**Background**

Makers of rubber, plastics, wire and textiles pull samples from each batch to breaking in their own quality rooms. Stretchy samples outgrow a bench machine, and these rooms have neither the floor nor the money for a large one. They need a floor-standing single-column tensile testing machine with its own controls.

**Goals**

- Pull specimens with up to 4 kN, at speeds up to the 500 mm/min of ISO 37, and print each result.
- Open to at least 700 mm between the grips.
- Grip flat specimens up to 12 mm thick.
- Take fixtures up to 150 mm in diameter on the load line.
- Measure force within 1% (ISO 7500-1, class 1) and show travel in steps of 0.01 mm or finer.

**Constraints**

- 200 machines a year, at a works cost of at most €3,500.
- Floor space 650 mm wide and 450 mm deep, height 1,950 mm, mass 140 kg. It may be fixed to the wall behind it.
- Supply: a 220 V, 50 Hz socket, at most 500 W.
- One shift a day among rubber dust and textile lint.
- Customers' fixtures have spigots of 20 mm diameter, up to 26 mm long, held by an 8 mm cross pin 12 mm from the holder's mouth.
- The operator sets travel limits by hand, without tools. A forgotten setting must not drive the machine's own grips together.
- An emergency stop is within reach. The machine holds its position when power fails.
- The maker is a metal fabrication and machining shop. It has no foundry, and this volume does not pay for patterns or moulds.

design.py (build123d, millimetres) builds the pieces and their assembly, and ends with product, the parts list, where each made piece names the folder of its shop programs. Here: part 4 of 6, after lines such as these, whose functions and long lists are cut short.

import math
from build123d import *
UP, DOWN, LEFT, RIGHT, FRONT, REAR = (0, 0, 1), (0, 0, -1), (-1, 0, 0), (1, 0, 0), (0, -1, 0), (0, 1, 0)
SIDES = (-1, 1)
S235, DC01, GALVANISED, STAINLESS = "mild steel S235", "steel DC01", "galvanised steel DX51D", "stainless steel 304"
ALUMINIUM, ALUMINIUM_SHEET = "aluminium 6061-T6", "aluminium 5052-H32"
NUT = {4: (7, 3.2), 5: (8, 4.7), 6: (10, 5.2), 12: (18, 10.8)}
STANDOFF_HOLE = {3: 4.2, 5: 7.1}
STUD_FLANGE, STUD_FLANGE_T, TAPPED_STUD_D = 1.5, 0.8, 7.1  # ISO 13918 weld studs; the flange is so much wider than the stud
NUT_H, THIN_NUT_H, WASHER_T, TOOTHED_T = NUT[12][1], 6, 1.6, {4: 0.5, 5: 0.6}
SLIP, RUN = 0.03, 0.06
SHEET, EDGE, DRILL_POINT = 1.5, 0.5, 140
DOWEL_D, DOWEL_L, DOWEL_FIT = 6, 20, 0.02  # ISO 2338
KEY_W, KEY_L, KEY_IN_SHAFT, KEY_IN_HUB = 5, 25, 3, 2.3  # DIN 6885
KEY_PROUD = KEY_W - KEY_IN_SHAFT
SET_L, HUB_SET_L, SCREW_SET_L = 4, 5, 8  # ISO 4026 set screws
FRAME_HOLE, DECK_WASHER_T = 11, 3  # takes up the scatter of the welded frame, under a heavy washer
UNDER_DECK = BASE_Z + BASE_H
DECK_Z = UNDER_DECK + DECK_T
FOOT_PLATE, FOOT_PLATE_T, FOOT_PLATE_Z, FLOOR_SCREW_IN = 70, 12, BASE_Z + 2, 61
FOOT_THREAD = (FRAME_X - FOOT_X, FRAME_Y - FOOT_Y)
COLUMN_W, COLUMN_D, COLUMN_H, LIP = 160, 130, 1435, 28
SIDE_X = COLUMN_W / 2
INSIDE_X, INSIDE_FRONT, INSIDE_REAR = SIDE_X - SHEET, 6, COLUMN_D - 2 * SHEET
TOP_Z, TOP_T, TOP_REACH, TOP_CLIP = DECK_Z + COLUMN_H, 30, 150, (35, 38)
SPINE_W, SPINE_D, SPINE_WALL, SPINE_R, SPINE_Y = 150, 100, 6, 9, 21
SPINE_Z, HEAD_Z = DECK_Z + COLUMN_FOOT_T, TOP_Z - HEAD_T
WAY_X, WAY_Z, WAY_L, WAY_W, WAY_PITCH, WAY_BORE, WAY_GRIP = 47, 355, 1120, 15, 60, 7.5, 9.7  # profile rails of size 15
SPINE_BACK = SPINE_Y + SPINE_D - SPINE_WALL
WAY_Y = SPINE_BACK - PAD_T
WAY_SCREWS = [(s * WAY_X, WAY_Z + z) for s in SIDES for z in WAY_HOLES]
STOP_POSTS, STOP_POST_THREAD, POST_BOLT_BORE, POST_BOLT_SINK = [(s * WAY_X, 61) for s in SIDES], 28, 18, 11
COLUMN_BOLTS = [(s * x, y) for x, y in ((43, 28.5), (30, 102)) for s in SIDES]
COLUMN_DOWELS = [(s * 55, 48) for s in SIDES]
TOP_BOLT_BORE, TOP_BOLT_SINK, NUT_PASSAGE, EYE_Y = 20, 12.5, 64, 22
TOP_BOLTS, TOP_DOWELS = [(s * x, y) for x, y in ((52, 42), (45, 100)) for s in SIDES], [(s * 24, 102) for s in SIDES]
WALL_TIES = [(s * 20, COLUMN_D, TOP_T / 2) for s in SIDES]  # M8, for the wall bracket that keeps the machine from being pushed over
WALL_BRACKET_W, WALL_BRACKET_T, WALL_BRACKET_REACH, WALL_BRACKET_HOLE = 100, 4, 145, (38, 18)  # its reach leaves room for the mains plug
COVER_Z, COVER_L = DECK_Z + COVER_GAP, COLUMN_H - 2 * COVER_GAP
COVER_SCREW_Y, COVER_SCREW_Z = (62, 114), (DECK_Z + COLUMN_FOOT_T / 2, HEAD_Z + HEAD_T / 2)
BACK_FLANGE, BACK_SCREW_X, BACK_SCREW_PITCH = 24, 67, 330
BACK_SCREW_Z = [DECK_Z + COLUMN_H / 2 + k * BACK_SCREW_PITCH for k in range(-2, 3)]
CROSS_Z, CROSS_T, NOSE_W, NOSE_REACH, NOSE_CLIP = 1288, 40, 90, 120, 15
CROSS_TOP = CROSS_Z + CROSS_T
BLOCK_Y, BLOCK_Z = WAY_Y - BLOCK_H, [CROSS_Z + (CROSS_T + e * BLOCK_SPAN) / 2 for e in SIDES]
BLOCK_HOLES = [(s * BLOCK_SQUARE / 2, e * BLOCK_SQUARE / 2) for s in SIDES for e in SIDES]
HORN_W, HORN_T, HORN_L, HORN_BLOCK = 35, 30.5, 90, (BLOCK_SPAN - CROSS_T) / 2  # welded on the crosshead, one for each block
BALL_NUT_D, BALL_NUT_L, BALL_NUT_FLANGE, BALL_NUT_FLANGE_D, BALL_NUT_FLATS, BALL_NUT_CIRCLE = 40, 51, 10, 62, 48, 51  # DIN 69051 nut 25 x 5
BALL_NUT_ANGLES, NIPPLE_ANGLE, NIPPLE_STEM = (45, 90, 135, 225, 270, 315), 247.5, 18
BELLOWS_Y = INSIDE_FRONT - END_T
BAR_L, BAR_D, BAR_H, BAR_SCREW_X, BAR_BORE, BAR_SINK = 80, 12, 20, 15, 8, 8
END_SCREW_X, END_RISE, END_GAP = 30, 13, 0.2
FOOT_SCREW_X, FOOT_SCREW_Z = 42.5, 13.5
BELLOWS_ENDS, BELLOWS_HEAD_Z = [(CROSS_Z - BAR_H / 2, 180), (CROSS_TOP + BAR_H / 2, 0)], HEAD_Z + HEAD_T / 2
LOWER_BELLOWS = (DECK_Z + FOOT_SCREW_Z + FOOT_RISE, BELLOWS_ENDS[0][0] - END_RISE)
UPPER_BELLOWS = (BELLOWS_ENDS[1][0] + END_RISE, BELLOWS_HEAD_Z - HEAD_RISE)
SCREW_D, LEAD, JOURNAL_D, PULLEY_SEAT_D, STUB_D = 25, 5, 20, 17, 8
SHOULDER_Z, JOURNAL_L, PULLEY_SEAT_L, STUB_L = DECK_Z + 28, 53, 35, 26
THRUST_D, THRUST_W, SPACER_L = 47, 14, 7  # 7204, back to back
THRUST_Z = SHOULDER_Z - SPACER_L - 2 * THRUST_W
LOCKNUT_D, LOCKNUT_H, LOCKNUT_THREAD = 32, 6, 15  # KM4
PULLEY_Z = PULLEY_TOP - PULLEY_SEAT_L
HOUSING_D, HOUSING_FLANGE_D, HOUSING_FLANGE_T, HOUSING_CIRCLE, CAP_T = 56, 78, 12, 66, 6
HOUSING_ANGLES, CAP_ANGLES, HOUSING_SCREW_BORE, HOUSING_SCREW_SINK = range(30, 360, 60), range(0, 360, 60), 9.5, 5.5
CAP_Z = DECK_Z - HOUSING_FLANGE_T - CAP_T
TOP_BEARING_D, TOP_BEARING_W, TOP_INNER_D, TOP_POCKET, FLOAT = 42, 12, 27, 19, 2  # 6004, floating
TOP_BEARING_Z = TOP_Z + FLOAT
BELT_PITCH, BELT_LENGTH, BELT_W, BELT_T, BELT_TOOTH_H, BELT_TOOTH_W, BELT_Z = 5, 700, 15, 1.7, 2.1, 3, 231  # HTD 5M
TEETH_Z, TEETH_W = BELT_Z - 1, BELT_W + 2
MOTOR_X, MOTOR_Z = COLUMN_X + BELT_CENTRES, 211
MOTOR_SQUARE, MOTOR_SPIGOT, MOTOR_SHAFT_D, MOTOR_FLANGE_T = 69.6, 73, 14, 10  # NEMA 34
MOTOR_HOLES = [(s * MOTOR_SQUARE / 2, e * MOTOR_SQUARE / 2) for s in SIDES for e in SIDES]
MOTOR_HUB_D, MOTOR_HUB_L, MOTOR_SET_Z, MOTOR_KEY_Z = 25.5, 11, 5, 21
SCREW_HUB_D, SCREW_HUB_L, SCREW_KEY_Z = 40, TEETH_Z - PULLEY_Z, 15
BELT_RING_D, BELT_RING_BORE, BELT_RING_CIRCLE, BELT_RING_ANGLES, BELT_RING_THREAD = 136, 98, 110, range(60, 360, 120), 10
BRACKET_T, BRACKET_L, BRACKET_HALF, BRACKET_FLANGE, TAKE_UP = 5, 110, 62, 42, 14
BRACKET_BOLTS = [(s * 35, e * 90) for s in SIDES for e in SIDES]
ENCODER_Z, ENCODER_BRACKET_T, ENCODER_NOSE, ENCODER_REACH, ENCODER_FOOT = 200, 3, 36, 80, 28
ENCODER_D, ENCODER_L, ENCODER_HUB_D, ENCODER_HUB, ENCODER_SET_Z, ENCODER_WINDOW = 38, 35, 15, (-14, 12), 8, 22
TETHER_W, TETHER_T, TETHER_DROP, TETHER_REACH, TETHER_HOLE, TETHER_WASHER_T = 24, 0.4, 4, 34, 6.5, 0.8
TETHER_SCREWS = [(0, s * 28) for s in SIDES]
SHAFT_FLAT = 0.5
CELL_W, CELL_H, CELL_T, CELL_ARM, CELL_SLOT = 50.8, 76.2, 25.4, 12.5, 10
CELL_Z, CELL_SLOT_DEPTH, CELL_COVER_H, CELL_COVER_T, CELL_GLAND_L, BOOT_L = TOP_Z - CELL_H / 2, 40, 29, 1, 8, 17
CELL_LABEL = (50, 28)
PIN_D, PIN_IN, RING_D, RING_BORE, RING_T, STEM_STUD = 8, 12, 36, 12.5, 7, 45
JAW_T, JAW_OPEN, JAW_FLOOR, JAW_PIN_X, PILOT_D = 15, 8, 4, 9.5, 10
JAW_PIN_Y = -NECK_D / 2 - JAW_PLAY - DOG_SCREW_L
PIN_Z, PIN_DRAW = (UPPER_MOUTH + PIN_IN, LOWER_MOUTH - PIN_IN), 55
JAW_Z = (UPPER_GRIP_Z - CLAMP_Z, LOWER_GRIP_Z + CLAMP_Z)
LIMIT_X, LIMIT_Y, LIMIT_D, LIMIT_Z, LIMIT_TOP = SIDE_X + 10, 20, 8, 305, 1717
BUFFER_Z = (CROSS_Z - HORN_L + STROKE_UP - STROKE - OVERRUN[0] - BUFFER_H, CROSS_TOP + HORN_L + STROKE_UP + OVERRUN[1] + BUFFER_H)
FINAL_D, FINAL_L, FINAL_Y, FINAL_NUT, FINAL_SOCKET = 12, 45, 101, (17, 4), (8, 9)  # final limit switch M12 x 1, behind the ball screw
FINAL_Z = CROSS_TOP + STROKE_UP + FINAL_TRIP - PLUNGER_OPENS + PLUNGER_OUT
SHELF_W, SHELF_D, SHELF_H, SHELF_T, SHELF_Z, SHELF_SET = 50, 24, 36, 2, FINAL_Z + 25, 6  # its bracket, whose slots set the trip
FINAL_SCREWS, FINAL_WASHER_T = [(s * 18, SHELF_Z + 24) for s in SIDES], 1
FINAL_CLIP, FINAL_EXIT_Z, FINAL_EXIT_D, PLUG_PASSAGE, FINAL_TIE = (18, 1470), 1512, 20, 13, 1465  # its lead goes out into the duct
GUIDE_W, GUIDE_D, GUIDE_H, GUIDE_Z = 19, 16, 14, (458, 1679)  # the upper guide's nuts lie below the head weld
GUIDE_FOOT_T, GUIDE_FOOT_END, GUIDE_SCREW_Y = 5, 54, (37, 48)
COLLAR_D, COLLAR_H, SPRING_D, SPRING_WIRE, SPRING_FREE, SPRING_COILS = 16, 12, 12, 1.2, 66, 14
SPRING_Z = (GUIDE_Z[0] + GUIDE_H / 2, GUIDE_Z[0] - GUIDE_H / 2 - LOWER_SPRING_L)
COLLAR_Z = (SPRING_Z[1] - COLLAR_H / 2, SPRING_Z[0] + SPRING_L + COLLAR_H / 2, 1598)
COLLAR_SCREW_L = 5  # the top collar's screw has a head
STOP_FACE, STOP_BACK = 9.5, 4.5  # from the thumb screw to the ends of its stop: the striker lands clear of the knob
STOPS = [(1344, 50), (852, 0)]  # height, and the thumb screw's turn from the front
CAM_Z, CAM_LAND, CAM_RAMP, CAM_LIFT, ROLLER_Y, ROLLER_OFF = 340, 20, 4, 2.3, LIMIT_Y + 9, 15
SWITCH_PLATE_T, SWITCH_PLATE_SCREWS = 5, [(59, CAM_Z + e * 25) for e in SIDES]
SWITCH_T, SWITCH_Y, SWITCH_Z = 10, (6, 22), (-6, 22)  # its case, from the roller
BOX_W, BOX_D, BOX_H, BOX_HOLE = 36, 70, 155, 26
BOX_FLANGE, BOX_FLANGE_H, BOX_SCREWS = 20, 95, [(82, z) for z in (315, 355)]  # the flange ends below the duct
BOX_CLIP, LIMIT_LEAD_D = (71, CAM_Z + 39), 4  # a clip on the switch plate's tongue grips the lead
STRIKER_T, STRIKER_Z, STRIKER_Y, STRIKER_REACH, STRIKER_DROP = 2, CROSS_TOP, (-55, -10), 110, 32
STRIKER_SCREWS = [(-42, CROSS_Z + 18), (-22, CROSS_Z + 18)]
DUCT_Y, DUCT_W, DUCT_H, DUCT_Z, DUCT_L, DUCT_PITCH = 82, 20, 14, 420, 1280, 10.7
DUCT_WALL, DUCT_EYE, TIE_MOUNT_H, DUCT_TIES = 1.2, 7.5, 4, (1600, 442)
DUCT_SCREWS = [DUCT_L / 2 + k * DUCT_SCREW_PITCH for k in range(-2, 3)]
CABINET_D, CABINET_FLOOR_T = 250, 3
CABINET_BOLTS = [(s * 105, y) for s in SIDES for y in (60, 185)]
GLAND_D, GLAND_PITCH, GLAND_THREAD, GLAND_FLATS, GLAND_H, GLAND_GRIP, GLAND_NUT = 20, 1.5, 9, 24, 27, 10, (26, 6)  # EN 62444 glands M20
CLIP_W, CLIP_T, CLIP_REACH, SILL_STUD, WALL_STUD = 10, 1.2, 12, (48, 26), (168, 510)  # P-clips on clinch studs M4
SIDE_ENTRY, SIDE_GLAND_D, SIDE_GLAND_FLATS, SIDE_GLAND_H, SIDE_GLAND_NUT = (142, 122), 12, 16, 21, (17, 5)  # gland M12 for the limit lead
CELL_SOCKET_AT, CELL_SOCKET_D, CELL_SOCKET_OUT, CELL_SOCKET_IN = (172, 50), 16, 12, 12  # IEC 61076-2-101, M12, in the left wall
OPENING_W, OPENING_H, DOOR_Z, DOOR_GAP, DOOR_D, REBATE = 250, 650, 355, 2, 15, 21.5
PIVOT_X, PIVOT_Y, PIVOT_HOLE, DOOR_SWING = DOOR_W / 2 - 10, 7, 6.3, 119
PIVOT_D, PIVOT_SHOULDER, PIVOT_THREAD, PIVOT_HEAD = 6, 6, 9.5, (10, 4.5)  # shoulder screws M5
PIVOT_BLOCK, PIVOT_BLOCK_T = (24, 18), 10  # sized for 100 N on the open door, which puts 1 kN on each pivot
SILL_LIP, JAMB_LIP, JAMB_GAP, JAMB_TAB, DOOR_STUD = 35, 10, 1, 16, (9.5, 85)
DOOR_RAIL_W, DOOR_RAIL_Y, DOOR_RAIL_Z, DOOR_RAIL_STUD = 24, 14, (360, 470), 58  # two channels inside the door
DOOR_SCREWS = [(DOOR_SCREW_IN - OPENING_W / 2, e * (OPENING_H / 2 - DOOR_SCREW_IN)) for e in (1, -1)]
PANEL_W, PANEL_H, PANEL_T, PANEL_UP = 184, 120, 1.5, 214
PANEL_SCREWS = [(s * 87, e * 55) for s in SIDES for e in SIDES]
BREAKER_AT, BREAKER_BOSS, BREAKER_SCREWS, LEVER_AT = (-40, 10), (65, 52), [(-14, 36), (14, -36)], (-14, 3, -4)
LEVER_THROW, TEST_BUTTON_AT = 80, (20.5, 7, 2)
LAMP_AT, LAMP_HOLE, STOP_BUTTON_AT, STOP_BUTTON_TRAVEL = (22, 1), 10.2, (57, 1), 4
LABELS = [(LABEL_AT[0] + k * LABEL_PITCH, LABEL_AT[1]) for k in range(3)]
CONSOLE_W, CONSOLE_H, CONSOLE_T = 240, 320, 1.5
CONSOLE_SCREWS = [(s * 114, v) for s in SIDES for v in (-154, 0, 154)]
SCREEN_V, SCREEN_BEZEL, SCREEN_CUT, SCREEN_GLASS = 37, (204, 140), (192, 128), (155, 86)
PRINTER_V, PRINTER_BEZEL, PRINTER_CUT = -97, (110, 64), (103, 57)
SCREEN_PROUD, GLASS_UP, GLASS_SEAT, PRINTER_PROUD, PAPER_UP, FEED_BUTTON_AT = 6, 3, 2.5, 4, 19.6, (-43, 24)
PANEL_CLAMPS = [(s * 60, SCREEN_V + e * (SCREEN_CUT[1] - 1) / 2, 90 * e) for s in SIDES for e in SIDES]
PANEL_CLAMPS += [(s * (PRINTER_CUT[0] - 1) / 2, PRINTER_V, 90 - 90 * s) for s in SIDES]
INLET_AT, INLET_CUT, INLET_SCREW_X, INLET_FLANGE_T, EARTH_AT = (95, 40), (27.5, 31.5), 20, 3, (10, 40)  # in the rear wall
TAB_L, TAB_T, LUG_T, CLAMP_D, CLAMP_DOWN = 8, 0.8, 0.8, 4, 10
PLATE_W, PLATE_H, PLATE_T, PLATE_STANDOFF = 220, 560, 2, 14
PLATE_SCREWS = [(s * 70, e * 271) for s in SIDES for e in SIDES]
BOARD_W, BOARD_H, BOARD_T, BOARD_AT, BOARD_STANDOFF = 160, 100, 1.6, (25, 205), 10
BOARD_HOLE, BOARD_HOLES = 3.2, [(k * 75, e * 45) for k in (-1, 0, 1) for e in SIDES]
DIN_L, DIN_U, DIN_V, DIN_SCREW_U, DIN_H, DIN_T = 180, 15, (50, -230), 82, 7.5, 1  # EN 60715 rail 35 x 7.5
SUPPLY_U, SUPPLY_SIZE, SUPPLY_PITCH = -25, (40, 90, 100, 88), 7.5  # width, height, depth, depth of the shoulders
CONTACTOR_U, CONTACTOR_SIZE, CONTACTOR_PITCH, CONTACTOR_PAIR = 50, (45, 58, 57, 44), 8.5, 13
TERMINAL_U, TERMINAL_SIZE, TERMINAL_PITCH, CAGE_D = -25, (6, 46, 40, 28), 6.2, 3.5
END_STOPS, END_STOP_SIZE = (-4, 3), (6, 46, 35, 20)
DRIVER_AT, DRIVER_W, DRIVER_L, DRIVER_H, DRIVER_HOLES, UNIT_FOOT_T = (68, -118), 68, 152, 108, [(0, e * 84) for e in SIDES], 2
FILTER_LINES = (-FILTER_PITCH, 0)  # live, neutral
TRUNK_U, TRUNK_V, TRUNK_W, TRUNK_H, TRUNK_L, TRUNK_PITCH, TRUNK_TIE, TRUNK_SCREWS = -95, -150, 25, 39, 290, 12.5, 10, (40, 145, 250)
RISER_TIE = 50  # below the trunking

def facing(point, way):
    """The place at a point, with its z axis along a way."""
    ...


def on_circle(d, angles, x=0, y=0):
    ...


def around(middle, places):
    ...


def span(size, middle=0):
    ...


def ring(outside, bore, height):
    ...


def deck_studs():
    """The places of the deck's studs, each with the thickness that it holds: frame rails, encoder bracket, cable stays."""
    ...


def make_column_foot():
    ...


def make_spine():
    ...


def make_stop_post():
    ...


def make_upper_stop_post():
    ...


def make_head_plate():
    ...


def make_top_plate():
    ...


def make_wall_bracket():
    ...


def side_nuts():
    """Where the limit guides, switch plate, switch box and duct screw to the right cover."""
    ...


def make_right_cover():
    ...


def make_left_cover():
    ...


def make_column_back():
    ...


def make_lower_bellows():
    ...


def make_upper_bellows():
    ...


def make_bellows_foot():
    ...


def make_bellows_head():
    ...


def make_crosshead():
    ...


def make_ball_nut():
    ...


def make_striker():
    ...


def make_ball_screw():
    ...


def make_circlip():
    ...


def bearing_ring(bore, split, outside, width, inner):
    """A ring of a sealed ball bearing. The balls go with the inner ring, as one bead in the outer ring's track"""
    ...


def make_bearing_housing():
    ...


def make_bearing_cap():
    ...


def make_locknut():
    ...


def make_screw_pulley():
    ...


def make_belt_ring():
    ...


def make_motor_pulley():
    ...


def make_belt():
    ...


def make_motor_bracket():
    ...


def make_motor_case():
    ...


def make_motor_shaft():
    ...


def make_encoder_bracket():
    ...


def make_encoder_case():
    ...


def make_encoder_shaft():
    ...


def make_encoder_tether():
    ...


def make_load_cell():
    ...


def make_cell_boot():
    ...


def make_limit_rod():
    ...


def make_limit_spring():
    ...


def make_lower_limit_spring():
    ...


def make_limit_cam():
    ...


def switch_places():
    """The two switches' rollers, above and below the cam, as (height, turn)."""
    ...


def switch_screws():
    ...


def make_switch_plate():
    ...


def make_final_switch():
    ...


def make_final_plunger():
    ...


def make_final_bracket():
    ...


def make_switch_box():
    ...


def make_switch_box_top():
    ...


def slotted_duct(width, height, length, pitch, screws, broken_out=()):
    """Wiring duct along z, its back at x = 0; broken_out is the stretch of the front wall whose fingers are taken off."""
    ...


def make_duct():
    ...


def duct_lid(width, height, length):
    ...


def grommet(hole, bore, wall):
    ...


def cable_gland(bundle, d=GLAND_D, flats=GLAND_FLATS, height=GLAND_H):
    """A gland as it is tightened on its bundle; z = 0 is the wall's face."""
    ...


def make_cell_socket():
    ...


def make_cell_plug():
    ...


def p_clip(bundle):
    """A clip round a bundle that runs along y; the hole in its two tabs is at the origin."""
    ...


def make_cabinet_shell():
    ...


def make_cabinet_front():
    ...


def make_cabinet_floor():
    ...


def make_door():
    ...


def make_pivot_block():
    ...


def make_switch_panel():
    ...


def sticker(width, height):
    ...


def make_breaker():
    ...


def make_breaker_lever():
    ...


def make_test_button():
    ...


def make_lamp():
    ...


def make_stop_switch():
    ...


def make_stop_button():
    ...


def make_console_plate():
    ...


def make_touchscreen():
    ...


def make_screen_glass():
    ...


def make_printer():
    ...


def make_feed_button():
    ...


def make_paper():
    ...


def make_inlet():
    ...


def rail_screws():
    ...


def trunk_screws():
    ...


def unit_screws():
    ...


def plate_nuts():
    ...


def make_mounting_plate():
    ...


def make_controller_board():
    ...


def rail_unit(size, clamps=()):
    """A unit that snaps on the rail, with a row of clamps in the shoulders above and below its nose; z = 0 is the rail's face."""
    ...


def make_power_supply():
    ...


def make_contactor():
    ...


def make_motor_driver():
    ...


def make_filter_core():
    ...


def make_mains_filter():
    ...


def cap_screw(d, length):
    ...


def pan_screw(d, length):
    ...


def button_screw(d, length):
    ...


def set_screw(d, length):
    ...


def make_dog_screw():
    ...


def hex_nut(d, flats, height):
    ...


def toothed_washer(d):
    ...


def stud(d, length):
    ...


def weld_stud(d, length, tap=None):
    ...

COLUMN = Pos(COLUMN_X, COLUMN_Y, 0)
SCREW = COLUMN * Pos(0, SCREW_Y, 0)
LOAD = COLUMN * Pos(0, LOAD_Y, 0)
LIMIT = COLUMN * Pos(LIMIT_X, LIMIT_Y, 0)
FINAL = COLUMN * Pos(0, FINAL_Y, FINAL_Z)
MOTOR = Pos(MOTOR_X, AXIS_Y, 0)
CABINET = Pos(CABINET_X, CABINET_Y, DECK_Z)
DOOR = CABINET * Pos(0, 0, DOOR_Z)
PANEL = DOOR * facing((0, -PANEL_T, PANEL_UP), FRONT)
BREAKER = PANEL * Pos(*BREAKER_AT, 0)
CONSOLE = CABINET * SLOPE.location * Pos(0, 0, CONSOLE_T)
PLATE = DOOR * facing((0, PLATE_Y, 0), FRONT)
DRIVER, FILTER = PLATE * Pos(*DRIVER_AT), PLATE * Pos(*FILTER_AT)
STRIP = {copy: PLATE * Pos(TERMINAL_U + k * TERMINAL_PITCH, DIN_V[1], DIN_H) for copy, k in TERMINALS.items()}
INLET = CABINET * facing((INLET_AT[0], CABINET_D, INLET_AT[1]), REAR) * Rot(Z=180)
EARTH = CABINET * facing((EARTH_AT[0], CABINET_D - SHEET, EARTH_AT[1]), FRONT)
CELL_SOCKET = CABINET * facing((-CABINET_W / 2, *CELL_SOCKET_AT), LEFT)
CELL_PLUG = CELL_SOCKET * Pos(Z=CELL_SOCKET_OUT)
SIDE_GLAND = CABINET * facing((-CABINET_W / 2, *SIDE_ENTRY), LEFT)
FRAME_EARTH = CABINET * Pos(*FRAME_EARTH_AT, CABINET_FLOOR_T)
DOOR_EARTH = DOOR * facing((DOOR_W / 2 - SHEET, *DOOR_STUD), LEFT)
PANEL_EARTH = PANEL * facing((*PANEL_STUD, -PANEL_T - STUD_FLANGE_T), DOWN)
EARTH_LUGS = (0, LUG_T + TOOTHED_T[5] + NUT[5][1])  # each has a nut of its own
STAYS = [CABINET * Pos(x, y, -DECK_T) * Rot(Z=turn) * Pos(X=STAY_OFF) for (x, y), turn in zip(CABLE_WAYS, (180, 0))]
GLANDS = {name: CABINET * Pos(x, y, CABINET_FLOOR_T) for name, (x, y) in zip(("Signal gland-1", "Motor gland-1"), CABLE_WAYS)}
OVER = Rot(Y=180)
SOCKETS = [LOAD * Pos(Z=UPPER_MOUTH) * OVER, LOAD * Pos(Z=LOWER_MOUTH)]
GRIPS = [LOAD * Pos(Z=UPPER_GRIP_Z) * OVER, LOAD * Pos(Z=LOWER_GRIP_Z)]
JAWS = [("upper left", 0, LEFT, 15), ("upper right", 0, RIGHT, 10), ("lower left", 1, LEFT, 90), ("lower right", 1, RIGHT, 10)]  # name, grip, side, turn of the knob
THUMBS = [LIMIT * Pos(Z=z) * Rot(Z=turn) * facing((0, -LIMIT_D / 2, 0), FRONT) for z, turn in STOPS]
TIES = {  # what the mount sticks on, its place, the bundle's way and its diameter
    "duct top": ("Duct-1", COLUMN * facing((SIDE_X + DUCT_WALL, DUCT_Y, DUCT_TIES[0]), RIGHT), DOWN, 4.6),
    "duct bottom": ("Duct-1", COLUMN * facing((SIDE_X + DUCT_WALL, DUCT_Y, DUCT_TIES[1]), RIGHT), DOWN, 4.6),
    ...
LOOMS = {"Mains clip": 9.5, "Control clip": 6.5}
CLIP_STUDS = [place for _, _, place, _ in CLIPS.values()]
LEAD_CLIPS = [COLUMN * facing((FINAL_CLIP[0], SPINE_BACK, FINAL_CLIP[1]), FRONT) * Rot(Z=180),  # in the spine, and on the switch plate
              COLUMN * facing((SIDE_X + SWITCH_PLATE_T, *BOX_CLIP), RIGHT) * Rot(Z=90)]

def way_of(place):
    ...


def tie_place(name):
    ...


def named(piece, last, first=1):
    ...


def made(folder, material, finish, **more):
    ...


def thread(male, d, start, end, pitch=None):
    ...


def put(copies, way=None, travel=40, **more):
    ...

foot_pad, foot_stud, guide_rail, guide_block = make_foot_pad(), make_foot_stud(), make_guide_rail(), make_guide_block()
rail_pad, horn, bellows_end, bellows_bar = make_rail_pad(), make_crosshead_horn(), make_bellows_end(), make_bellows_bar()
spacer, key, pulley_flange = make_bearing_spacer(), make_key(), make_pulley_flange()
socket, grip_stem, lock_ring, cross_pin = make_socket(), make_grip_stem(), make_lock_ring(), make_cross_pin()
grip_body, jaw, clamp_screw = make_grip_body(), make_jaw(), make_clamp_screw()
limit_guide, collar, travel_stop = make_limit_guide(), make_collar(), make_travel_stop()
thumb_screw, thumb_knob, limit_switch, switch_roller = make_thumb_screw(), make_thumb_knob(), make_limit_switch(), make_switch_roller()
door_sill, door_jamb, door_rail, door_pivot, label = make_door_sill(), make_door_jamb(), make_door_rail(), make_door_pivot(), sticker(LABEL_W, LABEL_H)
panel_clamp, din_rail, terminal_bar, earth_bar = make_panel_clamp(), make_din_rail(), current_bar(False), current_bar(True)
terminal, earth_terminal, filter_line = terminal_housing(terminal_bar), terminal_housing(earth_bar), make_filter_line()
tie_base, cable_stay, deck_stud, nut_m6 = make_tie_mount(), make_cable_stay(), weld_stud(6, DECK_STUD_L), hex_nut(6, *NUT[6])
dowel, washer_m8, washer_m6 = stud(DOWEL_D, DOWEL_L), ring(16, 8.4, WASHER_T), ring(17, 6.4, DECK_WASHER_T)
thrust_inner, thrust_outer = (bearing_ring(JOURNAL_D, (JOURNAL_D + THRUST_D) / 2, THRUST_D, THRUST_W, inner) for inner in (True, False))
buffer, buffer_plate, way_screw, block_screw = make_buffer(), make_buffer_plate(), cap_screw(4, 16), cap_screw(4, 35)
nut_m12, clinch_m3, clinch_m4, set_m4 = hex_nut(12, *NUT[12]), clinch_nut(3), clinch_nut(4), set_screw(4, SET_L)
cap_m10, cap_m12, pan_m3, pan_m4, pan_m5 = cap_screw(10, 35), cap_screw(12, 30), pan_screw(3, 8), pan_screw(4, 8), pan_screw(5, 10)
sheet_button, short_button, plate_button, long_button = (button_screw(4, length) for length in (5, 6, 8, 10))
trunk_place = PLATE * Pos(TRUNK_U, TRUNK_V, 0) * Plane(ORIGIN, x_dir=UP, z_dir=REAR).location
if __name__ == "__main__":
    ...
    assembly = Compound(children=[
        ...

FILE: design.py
        *[place * Pos(Z=t + DECK_WASHER_T) * nut_m6 for place, t in deck_studs()],  # Deck nut

        COLUMN * Pos(Z=DECK_Z) * make_column_foot(),  # Column foot-1
        *[COLUMN * Pos(x, y, UNDER_DECK) * dowel for x, y in COLUMN_DOWELS],  # Column dowel
        *[COLUMN * Pos(x, y, SPINE_Z) * cap_m10 for x, y in COLUMN_BOLTS],  # Column bolt
        COLUMN * Pos(Z=SPINE_Z) * make_spine(),  # Spine-1
        COLUMN * Pos(Z=HEAD_Z) * make_head_plate(),  # Head plate-1
        *[COLUMN * Pos(s * WAY_X, WAY_Y, WAY_Z + WAY_L / 2) * Rot(Y=90 - 90 * s) * rail_pad for s in SIDES],  # Rail pad
        *[COLUMN * Pos(s * WAY_X, WAY_Y, WAY_Z) * guide_rail for s in SIDES],  # Guide rail
        *[COLUMN * facing((x, WAY_Y - WAY_GRIP, z), FRONT) * way_screw for x, z in WAY_SCREWS],  # Guide rail screw
        *[COLUMN * Pos(x, y, SPINE_Z) * make_stop_post() for x, y in STOP_POSTS],  # Stop post
        *[COLUMN * Pos(x, y, HEAD_Z) * OVER * make_upper_stop_post() for x, y in STOP_POSTS],  # Upper stop post
        *[COLUMN * facing((x, y, z), way) * cap_m10 for z, way in ((DECK_Z + POST_BOLT_SINK, DOWN), (TOP_Z - POST_BOLT_SINK, UP)) for x, y in STOP_POSTS],  # Post bolt
        *[COLUMN * facing((x, y, z), way) * buffer for z, way in zip(BUFFER_Z, (UP, DOWN)) for x, y in STOP_POSTS],  # Buffer
        *[COLUMN * facing((x, y, z), way) * buffer_plate for z, way in zip(BUFFER_Z, (UP, DOWN)) for x, y in STOP_POSTS],  # Buffer plate
        COLUMN * Pos(0, SPINE_BACK, SHELF_Z) * make_final_bracket(),  # Final bracket-1
        *[COLUMN * facing((x, SPINE_BACK - SHELF_T, z), FRONT) * ring(10, 5.3, FINAL_WASHER_T) for x, z in FINAL_SCREWS],  # Final bracket washer
        *[COLUMN * facing((x, SPINE_BACK - SHELF_T - FINAL_WASHER_T, z), FRONT) * cap_screw(5, 10) for x, z in FINAL_SCREWS],  # Final bracket screw
        FINAL * make_final_switch(),  # Final switch-1
        FINAL * make_final_plunger(),  # Final plunger-1
        *[FINAL * Pos(Z=z - FINAL_Z) * hex_nut(FINAL_D, *FINAL_NUT) for z in (SHELF_Z - FINAL_NUT[1], SHELF_Z + SHELF_T)],  # Final switch nut
        COLUMN * facing((SPINE_W / 2, DUCT_Y, FINAL_EXIT_Z), LEFT) * grommet(FINAL_EXIT_D, PLUG_PASSAGE, SPINE_WALL),  # Spine grommet-1
        COLUMN * Pos(Z=TOP_Z) * make_top_plate(),  # Top plate-1
        *[COLUMN * Pos(x, y, TOP_Z - DOWEL_L / 2) * dowel for x, y in TOP_DOWELS],  # Top dowel
        *[COLUMN * Pos(x, y, TOP_Z + TOP_T - TOP_BOLT_SINK) * cap_screw(12, 35) for x, y in TOP_BOLTS],  # Top bolt
        COLUMN * Pos(0, COLUMN_D, TOP_Z) * make_wall_bracket(),  # Wall bracket-1
        *[COLUMN * facing((x, y + WALL_BRACKET_T, TOP_Z + z), REAR) * cap_screw(8, 16) for x, y, z in WALL_TIES],  # Wall bracket screw
        COLUMN * Pos(Z=COVER_Z) * make_left_cover(),  # Left cover-1
        COLUMN * Pos(Z=COVER_Z) * make_right_cover(),  # Right cover-1
        *[COLUMN * facing((s * SIDE_X, y, z), (s, 0, 0)) * long_button for s in SIDES for y in COVER_SCREW_Y for z in COVER_SCREW_Z],  # Cover screw
        *[COLUMN * facing((INSIDE_X, y, z), LEFT) * clinch_m4 for y, z in side_nuts()],  # Side nut
        COLUMN * facing((0, COLUMN_D, COVER_Z), FRONT) * make_column_back(),  # Column back-1
        *[COLUMN * facing((s * BACK_SCREW_X, INSIDE_REAR, z), FRONT) * clinch_m4 for s in SIDES for z in BACK_SCREW_Z],  # Back nut
        *[COLUMN * facing((s * BACK_SCREW_X, COLUMN_D, z), REAR) * short_button for s in SIDES for z in BACK_SCREW_Z],  # Back screw
        COLUMN * Pos(0, BELLOWS_Y, LOWER_BELLOWS[0]) * make_lower_bellows(),  # Lower bellows-1
        COLUMN * Pos(0, BELLOWS_Y, UPPER_BELLOWS[0]) * make_upper_bellows(),  # Upper bellows-1
        COLUMN * Pos(0, BELLOWS_Y, DECK_Z + FOOT_SCREW_Z) * make_bellows_foot(),  # Bellows foot-1
        *[COLUMN * facing((s * FOOT_SCREW_X, BELLOWS_Y, DECK_Z + FOOT_SCREW_Z), FRONT) * pan_m4 for s in SIDES],  # Bellows foot screw
        *[COLUMN * Pos(0, BELLOWS_Y, z) * Rot(Y=turn) * bellows_end for z, turn in BELLOWS_ENDS],  # Bellows end
        COLUMN * Pos(0, BELLOWS_Y, BELLOWS_HEAD_Z) * OVER * make_bellows_head(),  # Bellows head-1
        *[COLUMN * facing((s * END_SCREW_X, BELLOWS_Y, z), FRONT) * pan_m4 for z in (*dict(BELLOWS_ENDS), BELLOWS_HEAD_Z) for s in SIDES],  # Bellows screw
        *[COLUMN * Pos(0, INSIDE_FRONT, z) * Rot(Y=turn) * bellows_bar for z, turn in BELLOWS_ENDS],  # Bellows bar
        *[COLUMN * Pos(0, INSIDE_FRONT, z) * Rot(Y=turn) * Pos(s * BAR_SCREW_X, BAR_D / 2, BAR_H / 2 - BAR_SINK) * cap_screw(4, 20) for z, turn in BELLOWS_ENDS for s in SIDES],  # Bar screw

        COLUMN * Pos(Z=CROSS_Z) * make_crosshead(),  # Crosshead-1
        *[COLUMN * Pos(s * WAY_X, BLOCK_Y, z) * Rot(Y=turn) * horn for z, turn in ((CROSS_Z, 180), (CROSS_TOP, 0)) for s in SIDES],  # Crosshead horn
        *[COLUMN * Pos(s * WAY_X, WAY_Y, z) * guide_block for z in BLOCK_Z for s in SIDES],  # Guide block
        *[COLUMN * facing((s * WAY_X + u, BLOCK_Y - HORN_T, z + v), FRONT) * block_screw for z in BLOCK_Z for s in SIDES for u, v in BLOCK_HOLES],  # Guide block screw
        SCREW * Pos(Z=CROSS_TOP) * make_ball_nut(),  # Ball nut-1
        *[SCREW * Pos(x, y, CROSS_TOP + BALL_NUT_FLANGE) * cap_screw(6, 25) for x, y in on_circle(BALL_NUT_CIRCLE, BALL_NUT_ANGLES)],  # Ball nut screw
        COLUMN * Pos(Z=STRIKER_Z) * make_striker(),  # Striker-1
        *[COLUMN * facing((NOSE_W / 2 + STRIKER_T, y, z), RIGHT) * button_screw(5, 10) for y, z in STRIKER_SCREWS],  # Striker screw

        SCREW * Pos(Z=SHOULDER_Z) * make_ball_screw(),  # Ball screw-1
        SCREW * Pos(Z=DECK_Z) * make_bearing_housing(),  # Bearing housing-1
        *[SCREW * Pos(Z=THRUST_Z + k * THRUST_W) * thrust_inner for k in (1, 0)],  # Lower bearing inner
        *[SCREW * Pos(Z=THRUST_Z + k * THRUST_W) * thrust_outer for k in (1, 0)],  # Lower bearing outer
        *[SCREW * Pos(Z=z - SPACER_L) * spacer for z in (SHOULDER_Z, THRUST_Z)],  # Bearing spacer
        SCREW * Pos(Z=THRUST_Z - SPACER_L - LOCKNUT_H) * make_locknut(),  # Locknut-1
        SCREW * Pos(Z=CAP_Z) * make_bearing_cap(),  # Bearing cap-1
        *[SCREW * facing((x, y, CAP_Z + CAP_T + HOUSING_SCREW_SINK), DOWN) * cap_screw(5, 16) for x, y in on_circle(HOUSING_CIRCLE, HOUSING_ANGLES)],  # Housing screw
        *[SCREW * facing((x, y, CAP_Z), DOWN) * cap_screw(5, 16) for x, y in on_circle(HOUSING_CIRCLE, CAP_ANGLES)],  # Bearing cap screw
        SCREW * Pos(Z=TOP_BEARING_Z) * bearing_ring(JOURNAL_D, TOP_INNER_D, TOP_BEARING_D, TOP_BEARING_W, True),  # Upper bearing inner-1
        SCREW * Pos(Z=TOP_BEARING_Z) * bearing_ring(JOURNAL_D, TOP_INNER_D, TOP_BEARING_D, TOP_BEARING_W, False),  # Upper bearing outer-1
        SCREW * Pos(Z=TOP_BEARING_Z + TOP_BEARING_W) * make_circlip(),  # Circlip-1
        SCREW * Pos(Z=PULLEY_Z) * make_screw_pulley(),  # Screw pulley-1
        SCREW * Pos(PULLEY_SEAT_D / 2 - KEY_IN_SHAFT, 0, PULLEY_Z + SCREW_KEY_Z) * key,  # Key-1
        SCREW * facing((PULLEY_SEAT_D / 2 + KEY_PROUD + SCREW_SET_L, 0, (PULLEY_Z + TEETH_Z) / 2), RIGHT) * set_screw(5, SCREW_SET_L),  # Screw pulley set screw-1
        SCREW * Pos(Z=TEETH_Z - SHEET) * make_belt_ring(),  # Belt ring-1
        *[SCREW * facing((x, y, TEETH_Z - SHEET), DOWN) * cap_screw(4, 10) for x, y in on_circle(BELT_RING_CIRCLE, BELT_RING_ANGLES)],  # Belt ring screw
        SCREW * Pos(Z=BELT_Z) * make_belt(),  # Belt-1
        MOTOR * Pos(Z=MOTOR_Z) * make_motor_bracket(),  # Motor bracket-1
        *[MOTOR * facing((x, y, UNDER_DECK - BRACKET_T), DOWN) * washer_m8 for x, y in BRACKET_BOLTS],  # Bracket washer
        *[MOTOR * facing((x, y, UNDER_DECK - BRACKET_T - WASHER_T), DOWN) * cap_screw(8, 16) for x, y in BRACKET_BOLTS],  # Bracket bolt
        MOTOR * Pos(Z=MOTOR_Z) * make_motor_case(),  # Motor case-1
        MOTOR * Pos(Z=MOTOR_Z) * make_motor_shaft(),  # Motor shaft-1
        *[MOTOR * facing((x, y, MOTOR_Z - MOTOR_FLANGE_T), DOWN) * cap_screw(5, 16) for x, y in MOTOR_HOLES],  # Motor screw
        MOTOR * Pos(Z=TEETH_Z - MOTOR_HUB_L) * make_motor_pulley(),  # Motor pulley-1
        *[MOTOR * facing((0, 0, z), way) * pulley_flange for z, way in ((TEETH_Z, DOWN), (TEETH_Z + TEETH_W, UP))],  # Pulley flange
        MOTOR * Pos(MOTOR_SHAFT_D / 2 - KEY_IN_SHAFT, 0, MOTOR_Z + MOTOR_KEY_Z) * key,  # Key-2
        MOTOR * facing(((SLIP - MOTOR_SHAFT_D) / 2 - HUB_SET_L, 0, TEETH_Z - MOTOR_HUB_L + MOTOR_SET_Z), LEFT) * set_screw(4, HUB_SET_L),  # Motor pulley set screw-1
        SCREW * Pos(Z=ENCODER_Z) * make_encoder_bracket(),  # Encoder bracket-1
        SCREW * Pos(Z=ENCODER_Z) * make_encoder_case(),  # Encoder case-1
        SCREW * Pos(Z=ENCODER_Z) * make_encoder_shaft(),  # Encoder shaft-1
        SCREW * Pos(Z=ENCODER_Z) * make_encoder_tether(),  # Encoder tether-1
        SCREW * facing((STUB_D / 2 - SHAFT_FLAT + SET_L, 0, ENCODER_Z + ENCODER_SET_Z), RIGHT) * set_m4,  # Encoder set screw-1
        *[SCREW * facing((x, y, ENCODER_Z - TETHER_T), DOWN) * ring(9, 4.3, TETHER_WASHER_T) for x, y in TETHER_SCREWS],  # Encoder washer
        *[SCREW * facing((x, y, ENCODER_Z - TETHER_T - TETHER_WASHER_T), DOWN) * short_button for x, y in TETHER_SCREWS],  # Encoder screw

        LOAD * Pos(Z=CELL_Z) * make_load_cell(),  # Load cell-1

        LOAD * facing((CELL_W / 2 + CELL_GLAND_L, 0, CELL_Z), RIGHT) * make_cell_boot(),  # Cell boot-1
        LOAD * facing((0, -CELL_T / 2 - CELL_COVER_T, CELL_Z), FRONT) * sticker(*CELL_LABEL),  # Cell label-1
        LOAD * Pos(Z=TOP_Z + TOP_T - TOP_BOLT_SINK) * cap_m12,  # Cell bolt-1
        *[LOAD * Pos(Z=z) * nut_m12 for z in (TOP_Z - CELL_H - NUT_H, CROSS_TOP)],  # Socket nut
        *[place * socket for place in SOCKETS],  # Socket
        *[place * grip_stem for place in SOCKETS],  # Grip stem
        *[place * lock_ring for place in SOCKETS],  # Lock ring
        *[place * Pos(Z=RING_T) * Rot(Z=30) * hex_nut(12, NUT[12][0], THIN_NUT_H) for place in SOCKETS],  # Ring nut
        *[LOAD * facing((0, 0, z), RIGHT) * cross_pin for z in PIN_Z],  # Cross pin
        *[place * Pos(Z=-NUT_H) * nut_m12 for place in GRIPS],  # Grip nut
        *[place * grip_body for place in GRIPS],  # Grip body
        *[LOAD * Pos(Z=JAW_Z[grip]) * Rot(Z=90 - 90 * side[0]) * Rot(X=180 - 180 * grip) * jaw for _, grip, side, _ in JAWS],  # Jaw
        *[LOAD * facing((0, 0, JAW_Z[grip]), side) * Rot(Z=turn) * clamp_screw for _, grip, side, turn in JAWS],  # Clamp screw
        *[LOAD * facing((side[0] * JAW_PIN_X, JAW_PIN_Y, JAW_Z[grip]), FRONT) * make_dog_screw() for _, grip, side, _ in JAWS],  # Jaw set screw

        LIMIT * Pos(Z=LIMIT_Z) * make_limit_rod(),  # Limit rod-1
        *[LIMIT * Pos(Z=z) * limit_guide for z in GUIDE_Z],  # Limit guide
        *[COLUMN * facing((SIDE_X + GUIDE_FOOT_T, y, z), RIGHT) * plate_button for z in GUIDE_Z for y in GUIDE_SCREW_Y],  # Guide screw
        *[LIMIT * facing((0, -GUIDE_D / 2, z), FRONT) * pan_screw(4, 5) for z in GUIDE_Z],  # Rod stop screw
        LIMIT * Pos(Z=SPRING_Z[0]) * make_limit_spring(),  # Limit spring-1
        LIMIT * Pos(Z=SPRING_Z[1]) * make_lower_limit_spring(),  # Lower limit spring-1
        *[LIMIT * Pos(Z=z) * Rot(Z=90) * collar for z in COLLAR_Z],  # Collar
        LIMIT * Pos(Z=CAM_Z) * Rot(Z=90) * make_limit_cam(),  # Limit cam-1
        *[LIMIT * facing((COLLAR_D / 2, 0, z), RIGHT) * set_m4 for z in (*COLLAR_Z[:2], CAM_Z)],  # Collar set screw
        LIMIT * facing((LIMIT_D / 2 + COLLAR_SCREW_L, 0, COLLAR_Z[2]), RIGHT) * cap_screw(4, COLLAR_SCREW_L),  # Top collar screw-1
        *[LIMIT * Pos(Z=z) * Rot(Z=turn) * Rot(Y=over) * travel_stop for (z, turn), over in zip(STOPS, (180, 0))],  # Travel stop
        *[place * thumb_screw for place in THUMBS],  # Thumb screw
        *[place * thumb_knob for place in THUMBS],  # Thumb knob
        COLUMN * Pos(SIDE_X, 0, CAM_Z) * make_switch_plate(),  # Switch plate-1
        *[COLUMN * facing((SIDE_X + SWITCH_PLATE_T, y, z), RIGHT) * plate_button for y, z in SWITCH_PLATE_SCREWS],  # Switch plate screw
        *[COLUMN * Pos(LIMIT_X, ROLLER_Y, z) * Rot(Y=turn) * limit_switch for z, turn in switch_places()],  # Limit switch
        *[COLUMN * Pos(LIMIT_X, ROLLER_Y, z) * switch_roller for z, _ in switch_places()],  # Switch roller
        *[COLUMN * facing((LIMIT_X + SWITCH_T / 2, y, z), RIGHT) * pan_screw(3, 14) for y, z in switch_screws()],  # Switch screw
        COLUMN * Pos(SIDE_X, 0, DECK_Z) * make_switch_box(),  # Switch box-1
        COLUMN * Pos(SIDE_X, 0, DECK_Z + BOX_H - SHEET) * make_switch_box_top(),  # Switch box top-1
        *[place * p_clip(LIMIT_LEAD_D) for place in LEAD_CLIPS],  # Lead clip
        *[place * Pos(Z=2 * CLIP_T) * short_button for place in LEAD_CLIPS],  # Lead clip screw
        *[COLUMN * facing((SIDE_X + SHEET, y, z), RIGHT) * sheet_button for y, z in BOX_SCREWS],  # Box screw
        COLUMN * Pos(SIDE_X, DUCT_Y, DUCT_Z) * make_duct(),  # Duct-1
        COLUMN * Pos(SIDE_X, DUCT_Y, DUCT_Z) * duct_lid(DUCT_W, DUCT_H, DUCT_L),  # Duct lid-1
        *[COLUMN * facing((SIDE_X + DUCT_WALL, DUCT_Y, DUCT_Z + z), RIGHT) * sheet_button for z in DUCT_SCREWS],  # Duct screw
        *[tie_place(name) * tie_base for name in TIES],  # Tie mount
        *[place * cable_stay for place in STAYS],  # Cable stay

        CABINET * make_cabinet_shell(),  # Cabinet shell-1
        CABINET * make_cabinet_front(),  # Cabinet front-1
        CABINET * make_cabinet_floor(),  # Cabinet floor-1
        *[CABINET * Pos(x, y, CABINET_FLOOR_T) * cap_screw(8, 12) for x, y in CABINET_BOLTS],  # Cabinet bolt
        GLANDS["Signal gland-1"] * cable_gland(9.4),  # Signal gland-1
        GLANDS["Motor gland-1"] * cable_gland(7.5),  # Motor gland-1
        *[place * Pos(Z=-CABINET_FLOOR_T) * OVER * hex_nut(GLAND_D, *GLAND_NUT) for place in GLANDS.values()],  # Gland nut
        SIDE_GLAND * cable_gland(LIMIT_LEAD_D, SIDE_GLAND_D, SIDE_GLAND_FLATS, SIDE_GLAND_H),  # Side gland-1
        SIDE_GLAND * Pos(Z=-SHEET) * OVER * hex_nut(SIDE_GLAND_D, *SIDE_GLAND_NUT),  # Side gland nut-1
        CELL_SOCKET * make_cell_socket(),  # Cell socket-1
        CELL_SOCKET * Pos(Z=-SHEET) * OVER * hex_nut(CELL_SOCKET_D, 19, 3),  # Cell socket nut-1
        CELL_PLUG * make_cell_plug(),  # Cell plug-1
        INLET * make_inlet(),  # Mains inlet-1
        *[CABINET * facing((INLET_AT[0] + s * INLET_SCREW_X, CABINET_D - SHEET, INLET_AT[1]), FRONT) * clinch_m3 for s in SIDES],  # Inlet nut
        *[CABINET * facing((INLET_AT[0] + s * INLET_SCREW_X, CABINET_D + INLET_FLANGE_T, INLET_AT[1]), REAR) * pan_m3 for s in SIDES],  # Inlet screw
        EARTH * Pos(Z=-SHEET) * stud(5, 15),  # Earth stud-1
        *[EARTH * Pos(Z=z + LUG_T) * toothed_washer(5) for z in EARTH_LUGS],  # Earth washer
        *[EARTH * Pos(Z=z + LUG_T + TOOTHED_T[5]) * hex_nut(5, *NUT[5]) for z in EARTH_LUGS],  # Earth nut
        FRAME_EARTH * Pos(Z=LUG_T) * toothed_washer(5),  # Frame earth washer-1
        FRAME_EARTH * Pos(Z=LUG_T + TOOTHED_T[5]) * cap_screw(5, 12),  # Frame earth screw-1
        *[DOOR * Rot(Y=turn) * Pos(Z=-OPENING_H / 2) * door_sill for turn in (180, 0)],  # Door sill
        *[DOOR * Rot(Y=turn) * Pos(Z=-OPENING_W / 2) * door_jamb for turn in (90, -90)],  # Door jamb
        *[DOOR * Pos(PIVOT_X, 0, e * (OPENING_H / 2 + SHEET + PIVOT_BLOCK_T / 2)) * make_pivot_block() for e in (1, -1)],  # Pivot block
        *[DOOR * facing((PIVOT_X, PIVOT_Y, e * (OPENING_H / 2 + SHEET)), (0, 0, -e)) * door_pivot for e in (1, -1)],  # Door pivot
        DOOR * Pos(PIVOT_X, PIVOT_Y, -OPENING_H / 2) * ring(10, PIVOT_HOLE, DOOR_GAP - 0.05),  # Pivot washer-1
        *[DOOR * facing((u, REBATE, v), FRONT) * weld_stud(TAPPED_STUD_D, REBATE - SHEET, tap=5) for u, v in DOOR_SCREWS],  # Door standoff
        *[DOOR * facing((u, 0, v), FRONT) * pan_m5 for u, v in DOOR_SCREWS],  # Door screw
        DOOR * make_door(),  # Door-1
        *[CABINET * Pos(Z=z) * door_rail for z in DOOR_RAIL_Z],  # Door rail
        DOOR_EARTH * Pos(Z=-SHEET) * stud(4, 12),  # Door earth stud-1
        PANEL_EARTH * Pos(Z=-STUD_FLANGE_T) * weld_stud(4, 8),  # Panel earth stud-1
        *[place * Pos(Z=LUG_T) * toothed_washer(4) for place in (DOOR_EARTH, PANEL_EARTH)],  # Door earth washer
        *[place * Pos(Z=LUG_T + TOOTHED_T[4]) * hex_nut(4, *NUT[4]) for place in (DOOR_EARTH, PANEL_EARTH)],  # Door earth nut
        *[place * Pos(Z=-SHEET) * stud(4, 10) for place in CLIP_STUDS],  # Clip stud
        *[place * p_clip(LOOMS["Mains clip"]) for place in CLIP_STUDS[:2]],  # Mains clip
        *[place * p_clip(LOOMS["Control clip"]) for place in CLIP_STUDS[2:]],  # Control clip
        *[place * Pos(Z=2 * CLIP_T) * hex_nut(4, *NUT[4]) for place in CLIP_STUDS],  # Clip nut
        *[DOOR * facing((u, 0, v), FRONT) * label for u, v in LABELS],  # Warning label
        PANEL * make_switch_panel(),  # Switch panel-1
        *[PANEL * facing((u, v, -PANEL_T - SHEET), DOWN) * clinch_m4 for u, v in PANEL_SCREWS],  # Panel nut
        *[PANEL * Pos(u, v, 0) * pan_m4 for u, v in PANEL_SCREWS],  # Panel screw
        BREAKER * make_breaker(),  # Breaker-1
        BREAKER * Pos(*LEVER_AT) * make_breaker_lever(),  # Breaker lever-1
        BREAKER * Pos(*TEST_BUTTON_AT) * make_test_button(),  # Test button-1
        *[BREAKER * Pos(u, v, 0) * pan_screw(4, 10) for u, v in BREAKER_SCREWS],  # Breaker screw
        PANEL * Pos(*LAMP_AT, 0) * make_lamp(),  # Lamp-1
        PANEL * facing((*LAMP_AT, -PANEL_T), DOWN) * hex_nut(10, 13, 3),  # Lamp nut-1
        PANEL * Pos(*STOP_BUTTON_AT, 0) * make_stop_switch(),  # Stop switch-1
        PANEL * Pos(*STOP_BUTTON_AT, 0) * make_stop_button(),  # Stop button-1
        PANEL * facing((*STOP_BUTTON_AT, -PANEL_T), DOWN) * ring(29, 22, 7),  # Stop switch ring-1
        CONSOLE * make_console_plate(),  # Console plate-1
        *[CONSOLE * facing((u, v, -CONSOLE_T - SHEET), DOWN) * clinch_m4 for u, v in CONSOLE_SCREWS],  # Console nut
        *[CONSOLE * Pos(u, v, 0) * pan_m4 for u, v in CONSOLE_SCREWS],  # Console screw
        CONSOLE * Pos(0, SCREEN_V, 0) * make_touchscreen(),  # Touchscreen-1
        CONSOLE * Pos(0, SCREEN_V + GLASS_UP, GLASS_SEAT) * make_screen_glass(),  # Screen glass-1
        CONSOLE * Pos(0, PRINTER_V, 0) * make_printer(),  # Printer-1
        CONSOLE * Pos(FEED_BUTTON_AT[0], PRINTER_V + FEED_BUTTON_AT[1], PRINTER_PROUD) * make_feed_button(),  # Feed button-1
        CONSOLE * Pos(0, PRINTER_V + PAPER_UP, 0) * make_paper(),  # Paper-1
        *[CONSOLE * Pos(u, v, -CONSOLE_T) * Rot(Z=turn) * panel_clamp for u, v, turn in PANEL_CLAMPS],  # Panel clamp

        PLATE * make_mounting_plate(),  # Mounting plate-1
        *[PLATE * facing((u, v, -PLATE_T), DOWN) * clinch_m4 for u, v in plate_nuts()],  # Plate nut
        *[PLATE * Pos(u, v, -PLATE_T - PLATE_STANDOFF) * ring(STANDOFF_HOLE[5], 5, PLATE_STANDOFF) for u, v in PLATE_SCREWS],  # Plate standoff
        *[PLATE * Pos(u, v, 0) * pan_m5 for u, v in PLATE_SCREWS],  # Plate screw
        PLATE * Pos(*BOARD_AT, BOARD_STANDOFF - PLATE_T) * make_controller_board(),  # Controller board-1
        *[PLATE * Pos(u, v, -PLATE_T) * ring(STANDOFF_HOLE[3], 3, BOARD_STANDOFF) for u, v in around(BOARD_AT, BOARD_HOLES)],  # Board standoff
        *[PLATE * Pos(u, v, BOARD_STANDOFF - PLATE_T + BOARD_T) * pan_m3 for u, v in around(BOARD_AT, BOARD_HOLES)],  # Board screw
        *[PLATE * Pos(DIN_U, v, 0) * din_rail for v in DIN_V],  # Mounting rail
        *[PLATE * Pos(u, v, DIN_T) * short_button for u, v in rail_screws()],  # Rail screw
        PLATE * Pos(SUPPLY_U, DIN_V[0], DIN_H) * make_power_supply(),  # Power supply-1
        PLATE * Pos(CONTACTOR_U, DIN_V[0], DIN_H) * make_contactor(),  # Contactor-1
        *[STRIP[copy] * terminal for copy in named("Terminal", 2)],  # Terminal
        *[STRIP[copy] * terminal_bar for copy in named("Terminal", 2)],  # Terminal bar
        *[STRIP[copy] * earth_terminal for copy in named("Earth terminal", 4)],  # Earth terminal
        *[STRIP[copy] * earth_bar for copy in named("Earth terminal", 4)],  # Earth terminal bar
        *[PLATE * Pos(TERMINAL_U + k * TERMINAL_PITCH, DIN_V[1], DIN_H) * rail_unit(END_STOP_SIZE) for k in END_STOPS],  # Rail end stop
        DRIVER * make_motor_driver(),  # Motor driver-1
        FILTER * make_mains_filter(),  # Mains filter-1
        FILTER * make_filter_core(),  # Filter core-1
        *[FILTER * Pos(X=u) * filter_line for u in FILTER_LINES],  # Filter line
        *[PLATE * Pos(u, v, UNIT_FOOT_T) * pan_m4 for u, v in unit_screws()],  # Unit screw
        trunk_place * slotted_duct(TRUNK_W, TRUNK_H, TRUNK_L, TRUNK_PITCH, TRUNK_SCREWS),  # Trunking-1
        trunk_place * duct_lid(TRUNK_W, TRUNK_H, TRUNK_L),  # Trunking lid-1
        *[PLATE * Pos(u, v, DUCT_WALL) * short_button for u, v in trunk_screws()],  # Trunking screw
    ])

    TEAL, IVORY, RED, BLACK, NICKEL = "#4d7880 paint", "#d6d0c6 paint", "#dc444e paint", "#22282c paint", "#d4d1ca metal"
    BALL_SCREW = "ball screw 25 x 5, C7, 1538 long, ends machined, with flanged nut preloaded by oversize balls, wipers and axial grease port"
    STEPPER = "stepper motor NEMA 34, 2.2 N m, 1.8 A, wound and insulated for a 220 V AC driver, with spring brake 4 N m, 24 V 6 W"
    ENCODER = "optical encoder 38 mm, hollow shaft 8, with spring tether, 2500 lines, 5 V"
    LINEAR_GUIDE = "linear guide size 15, rail 1120 long, two preloaded square ball blocks with wipers and oil reservoirs, 11 kN each"
    BUFFER = "polyurethane buffer 25 x 17, 90 Shore A, on a steel plate with stud M6"
    THRUST = "angular-contact ball bearing 7204 B, sealed, for paired mounting"
    CELL = "S-type load cell 500 kgf, 2 mV/V, 350 ohm, M12"
    FOOT = "levelling foot M12 x 60, pad 52"
    THUMB = "thumb screw M4 x 25 with plastic head"
    MICROSWITCH = "microswitch with roller plunger, gold contacts, 30 V DC 0.1 A"
    FINAL_SWITCH = "sealed plunger limit switch M12 x 1, 1 NC, 30 V DC 0.1 A, opens after 2 of 8 travel, with M8 connector, 4 pins"
    RCBO = "residual-current circuit breaker, two poles, 230 V 10 A 30 mA"
    STOP = "emergency stop button 22 mm, head 40, latching, 2 NC, 240 V 3 A"
    SCREEN = "touchscreen 7 inch, 24 V 7 W, RS-485"
    PRINTER = "panel thermal printer 58 mm, 24 V 20 W, RS-232"
    MAINS_FILTER = "mains filter 250 V 6 A"
    TERMINAL, EARTH_TERMINAL = "DIN rail terminal 4 mm2, 32 A", "DIN rail earth terminal 4 mm2"
    LIVE, NEUTRAL, PROTECTIVE = "1 mm2 brown", "1 mm2 blue", "1.5 mm2 green-yellow"
    BRIDGE = {"EXC": "red", "GND": "black", "SIG_P": "green", "SIG_N": "white"}
    to_trunking = ["riser", RISER_TIE + TRUNK_TIE + 0.5, "trunk bottom"]
    in_trunking = {"via": ["trunk bottom", TRUNK_L - 2 * TRUNK_TIE, "trunk top"], "in": "Trunking-1"}
    in_duct = {"via": ["duct entry", FINAL_TIE - DUCT_TIES[1], "duct bottom"], "in": "Duct-1"}
    slope = way_of(CONSOLE)
    behind_slope = [-v for v in slope]
    lower_stop_drop = COLLAR_Z[1] + COLLAR_H / 2 + STOP_BACK - STOPS[1][0]
    upper_stop_drop = STRIKER_Z + STOP_FACE - STOPS[0][0]
    set_stroke = STRIKER_Z - STRIKER_T - STOP_FACE - STOPS[1][0]
    past_sill = SILL_LIP + 2 * PIVOT_THREAD
    slack, thumb_out, strip_screw_out, door_screw_out = (360 * turns for turns in (0.5, 6, 12, 13))
    deck_nuts = lambda last, first: [put(named(piece, last, first), DOWN, 15) for piece in ("Deck washer", "Deck nut")]
    clamps_at = lambda turn: {f"{name} screw": turn for name, *_ in JAWS}

    product = {
        "name": "Single-column tensile testing machine, 5 kN",
        "yearly": 200,
        "pieces": {
            "Base skin": made("base_skin", S235, TEAL),
            "Base front": made("base_front", S235, TEAL),
            "Side rail": made("side_rail", S235, TEAL),
            "Cross rail": made("cross_rail", S235, TEAL),
            "Base post": made("base_post", S235, TEAL),
            "Foot plate": made("foot_plate", S235, TEAL, threads=[thread(False, 12, *[(*FOOT_THREAD, z) for z in span(FOOT_PLATE_T)])]),
            "Base floor": made("base_floor", DC01, TEAL),
            "Service cover": made("service_cover", DC01, TEAL),
            "Deck": made("deck", S235, TEAL),
            "Column foot": made("column_foot", S235, BLACK),
            "Spine": made("spine", S235, BLACK),
            "Rail pad": made("rail_pad", S235, BLACK),
            "Head plate": made("head_plate", S235, BLACK),
            "Stop post": made("stop_post", ALUMINIUM, "aluminium"),
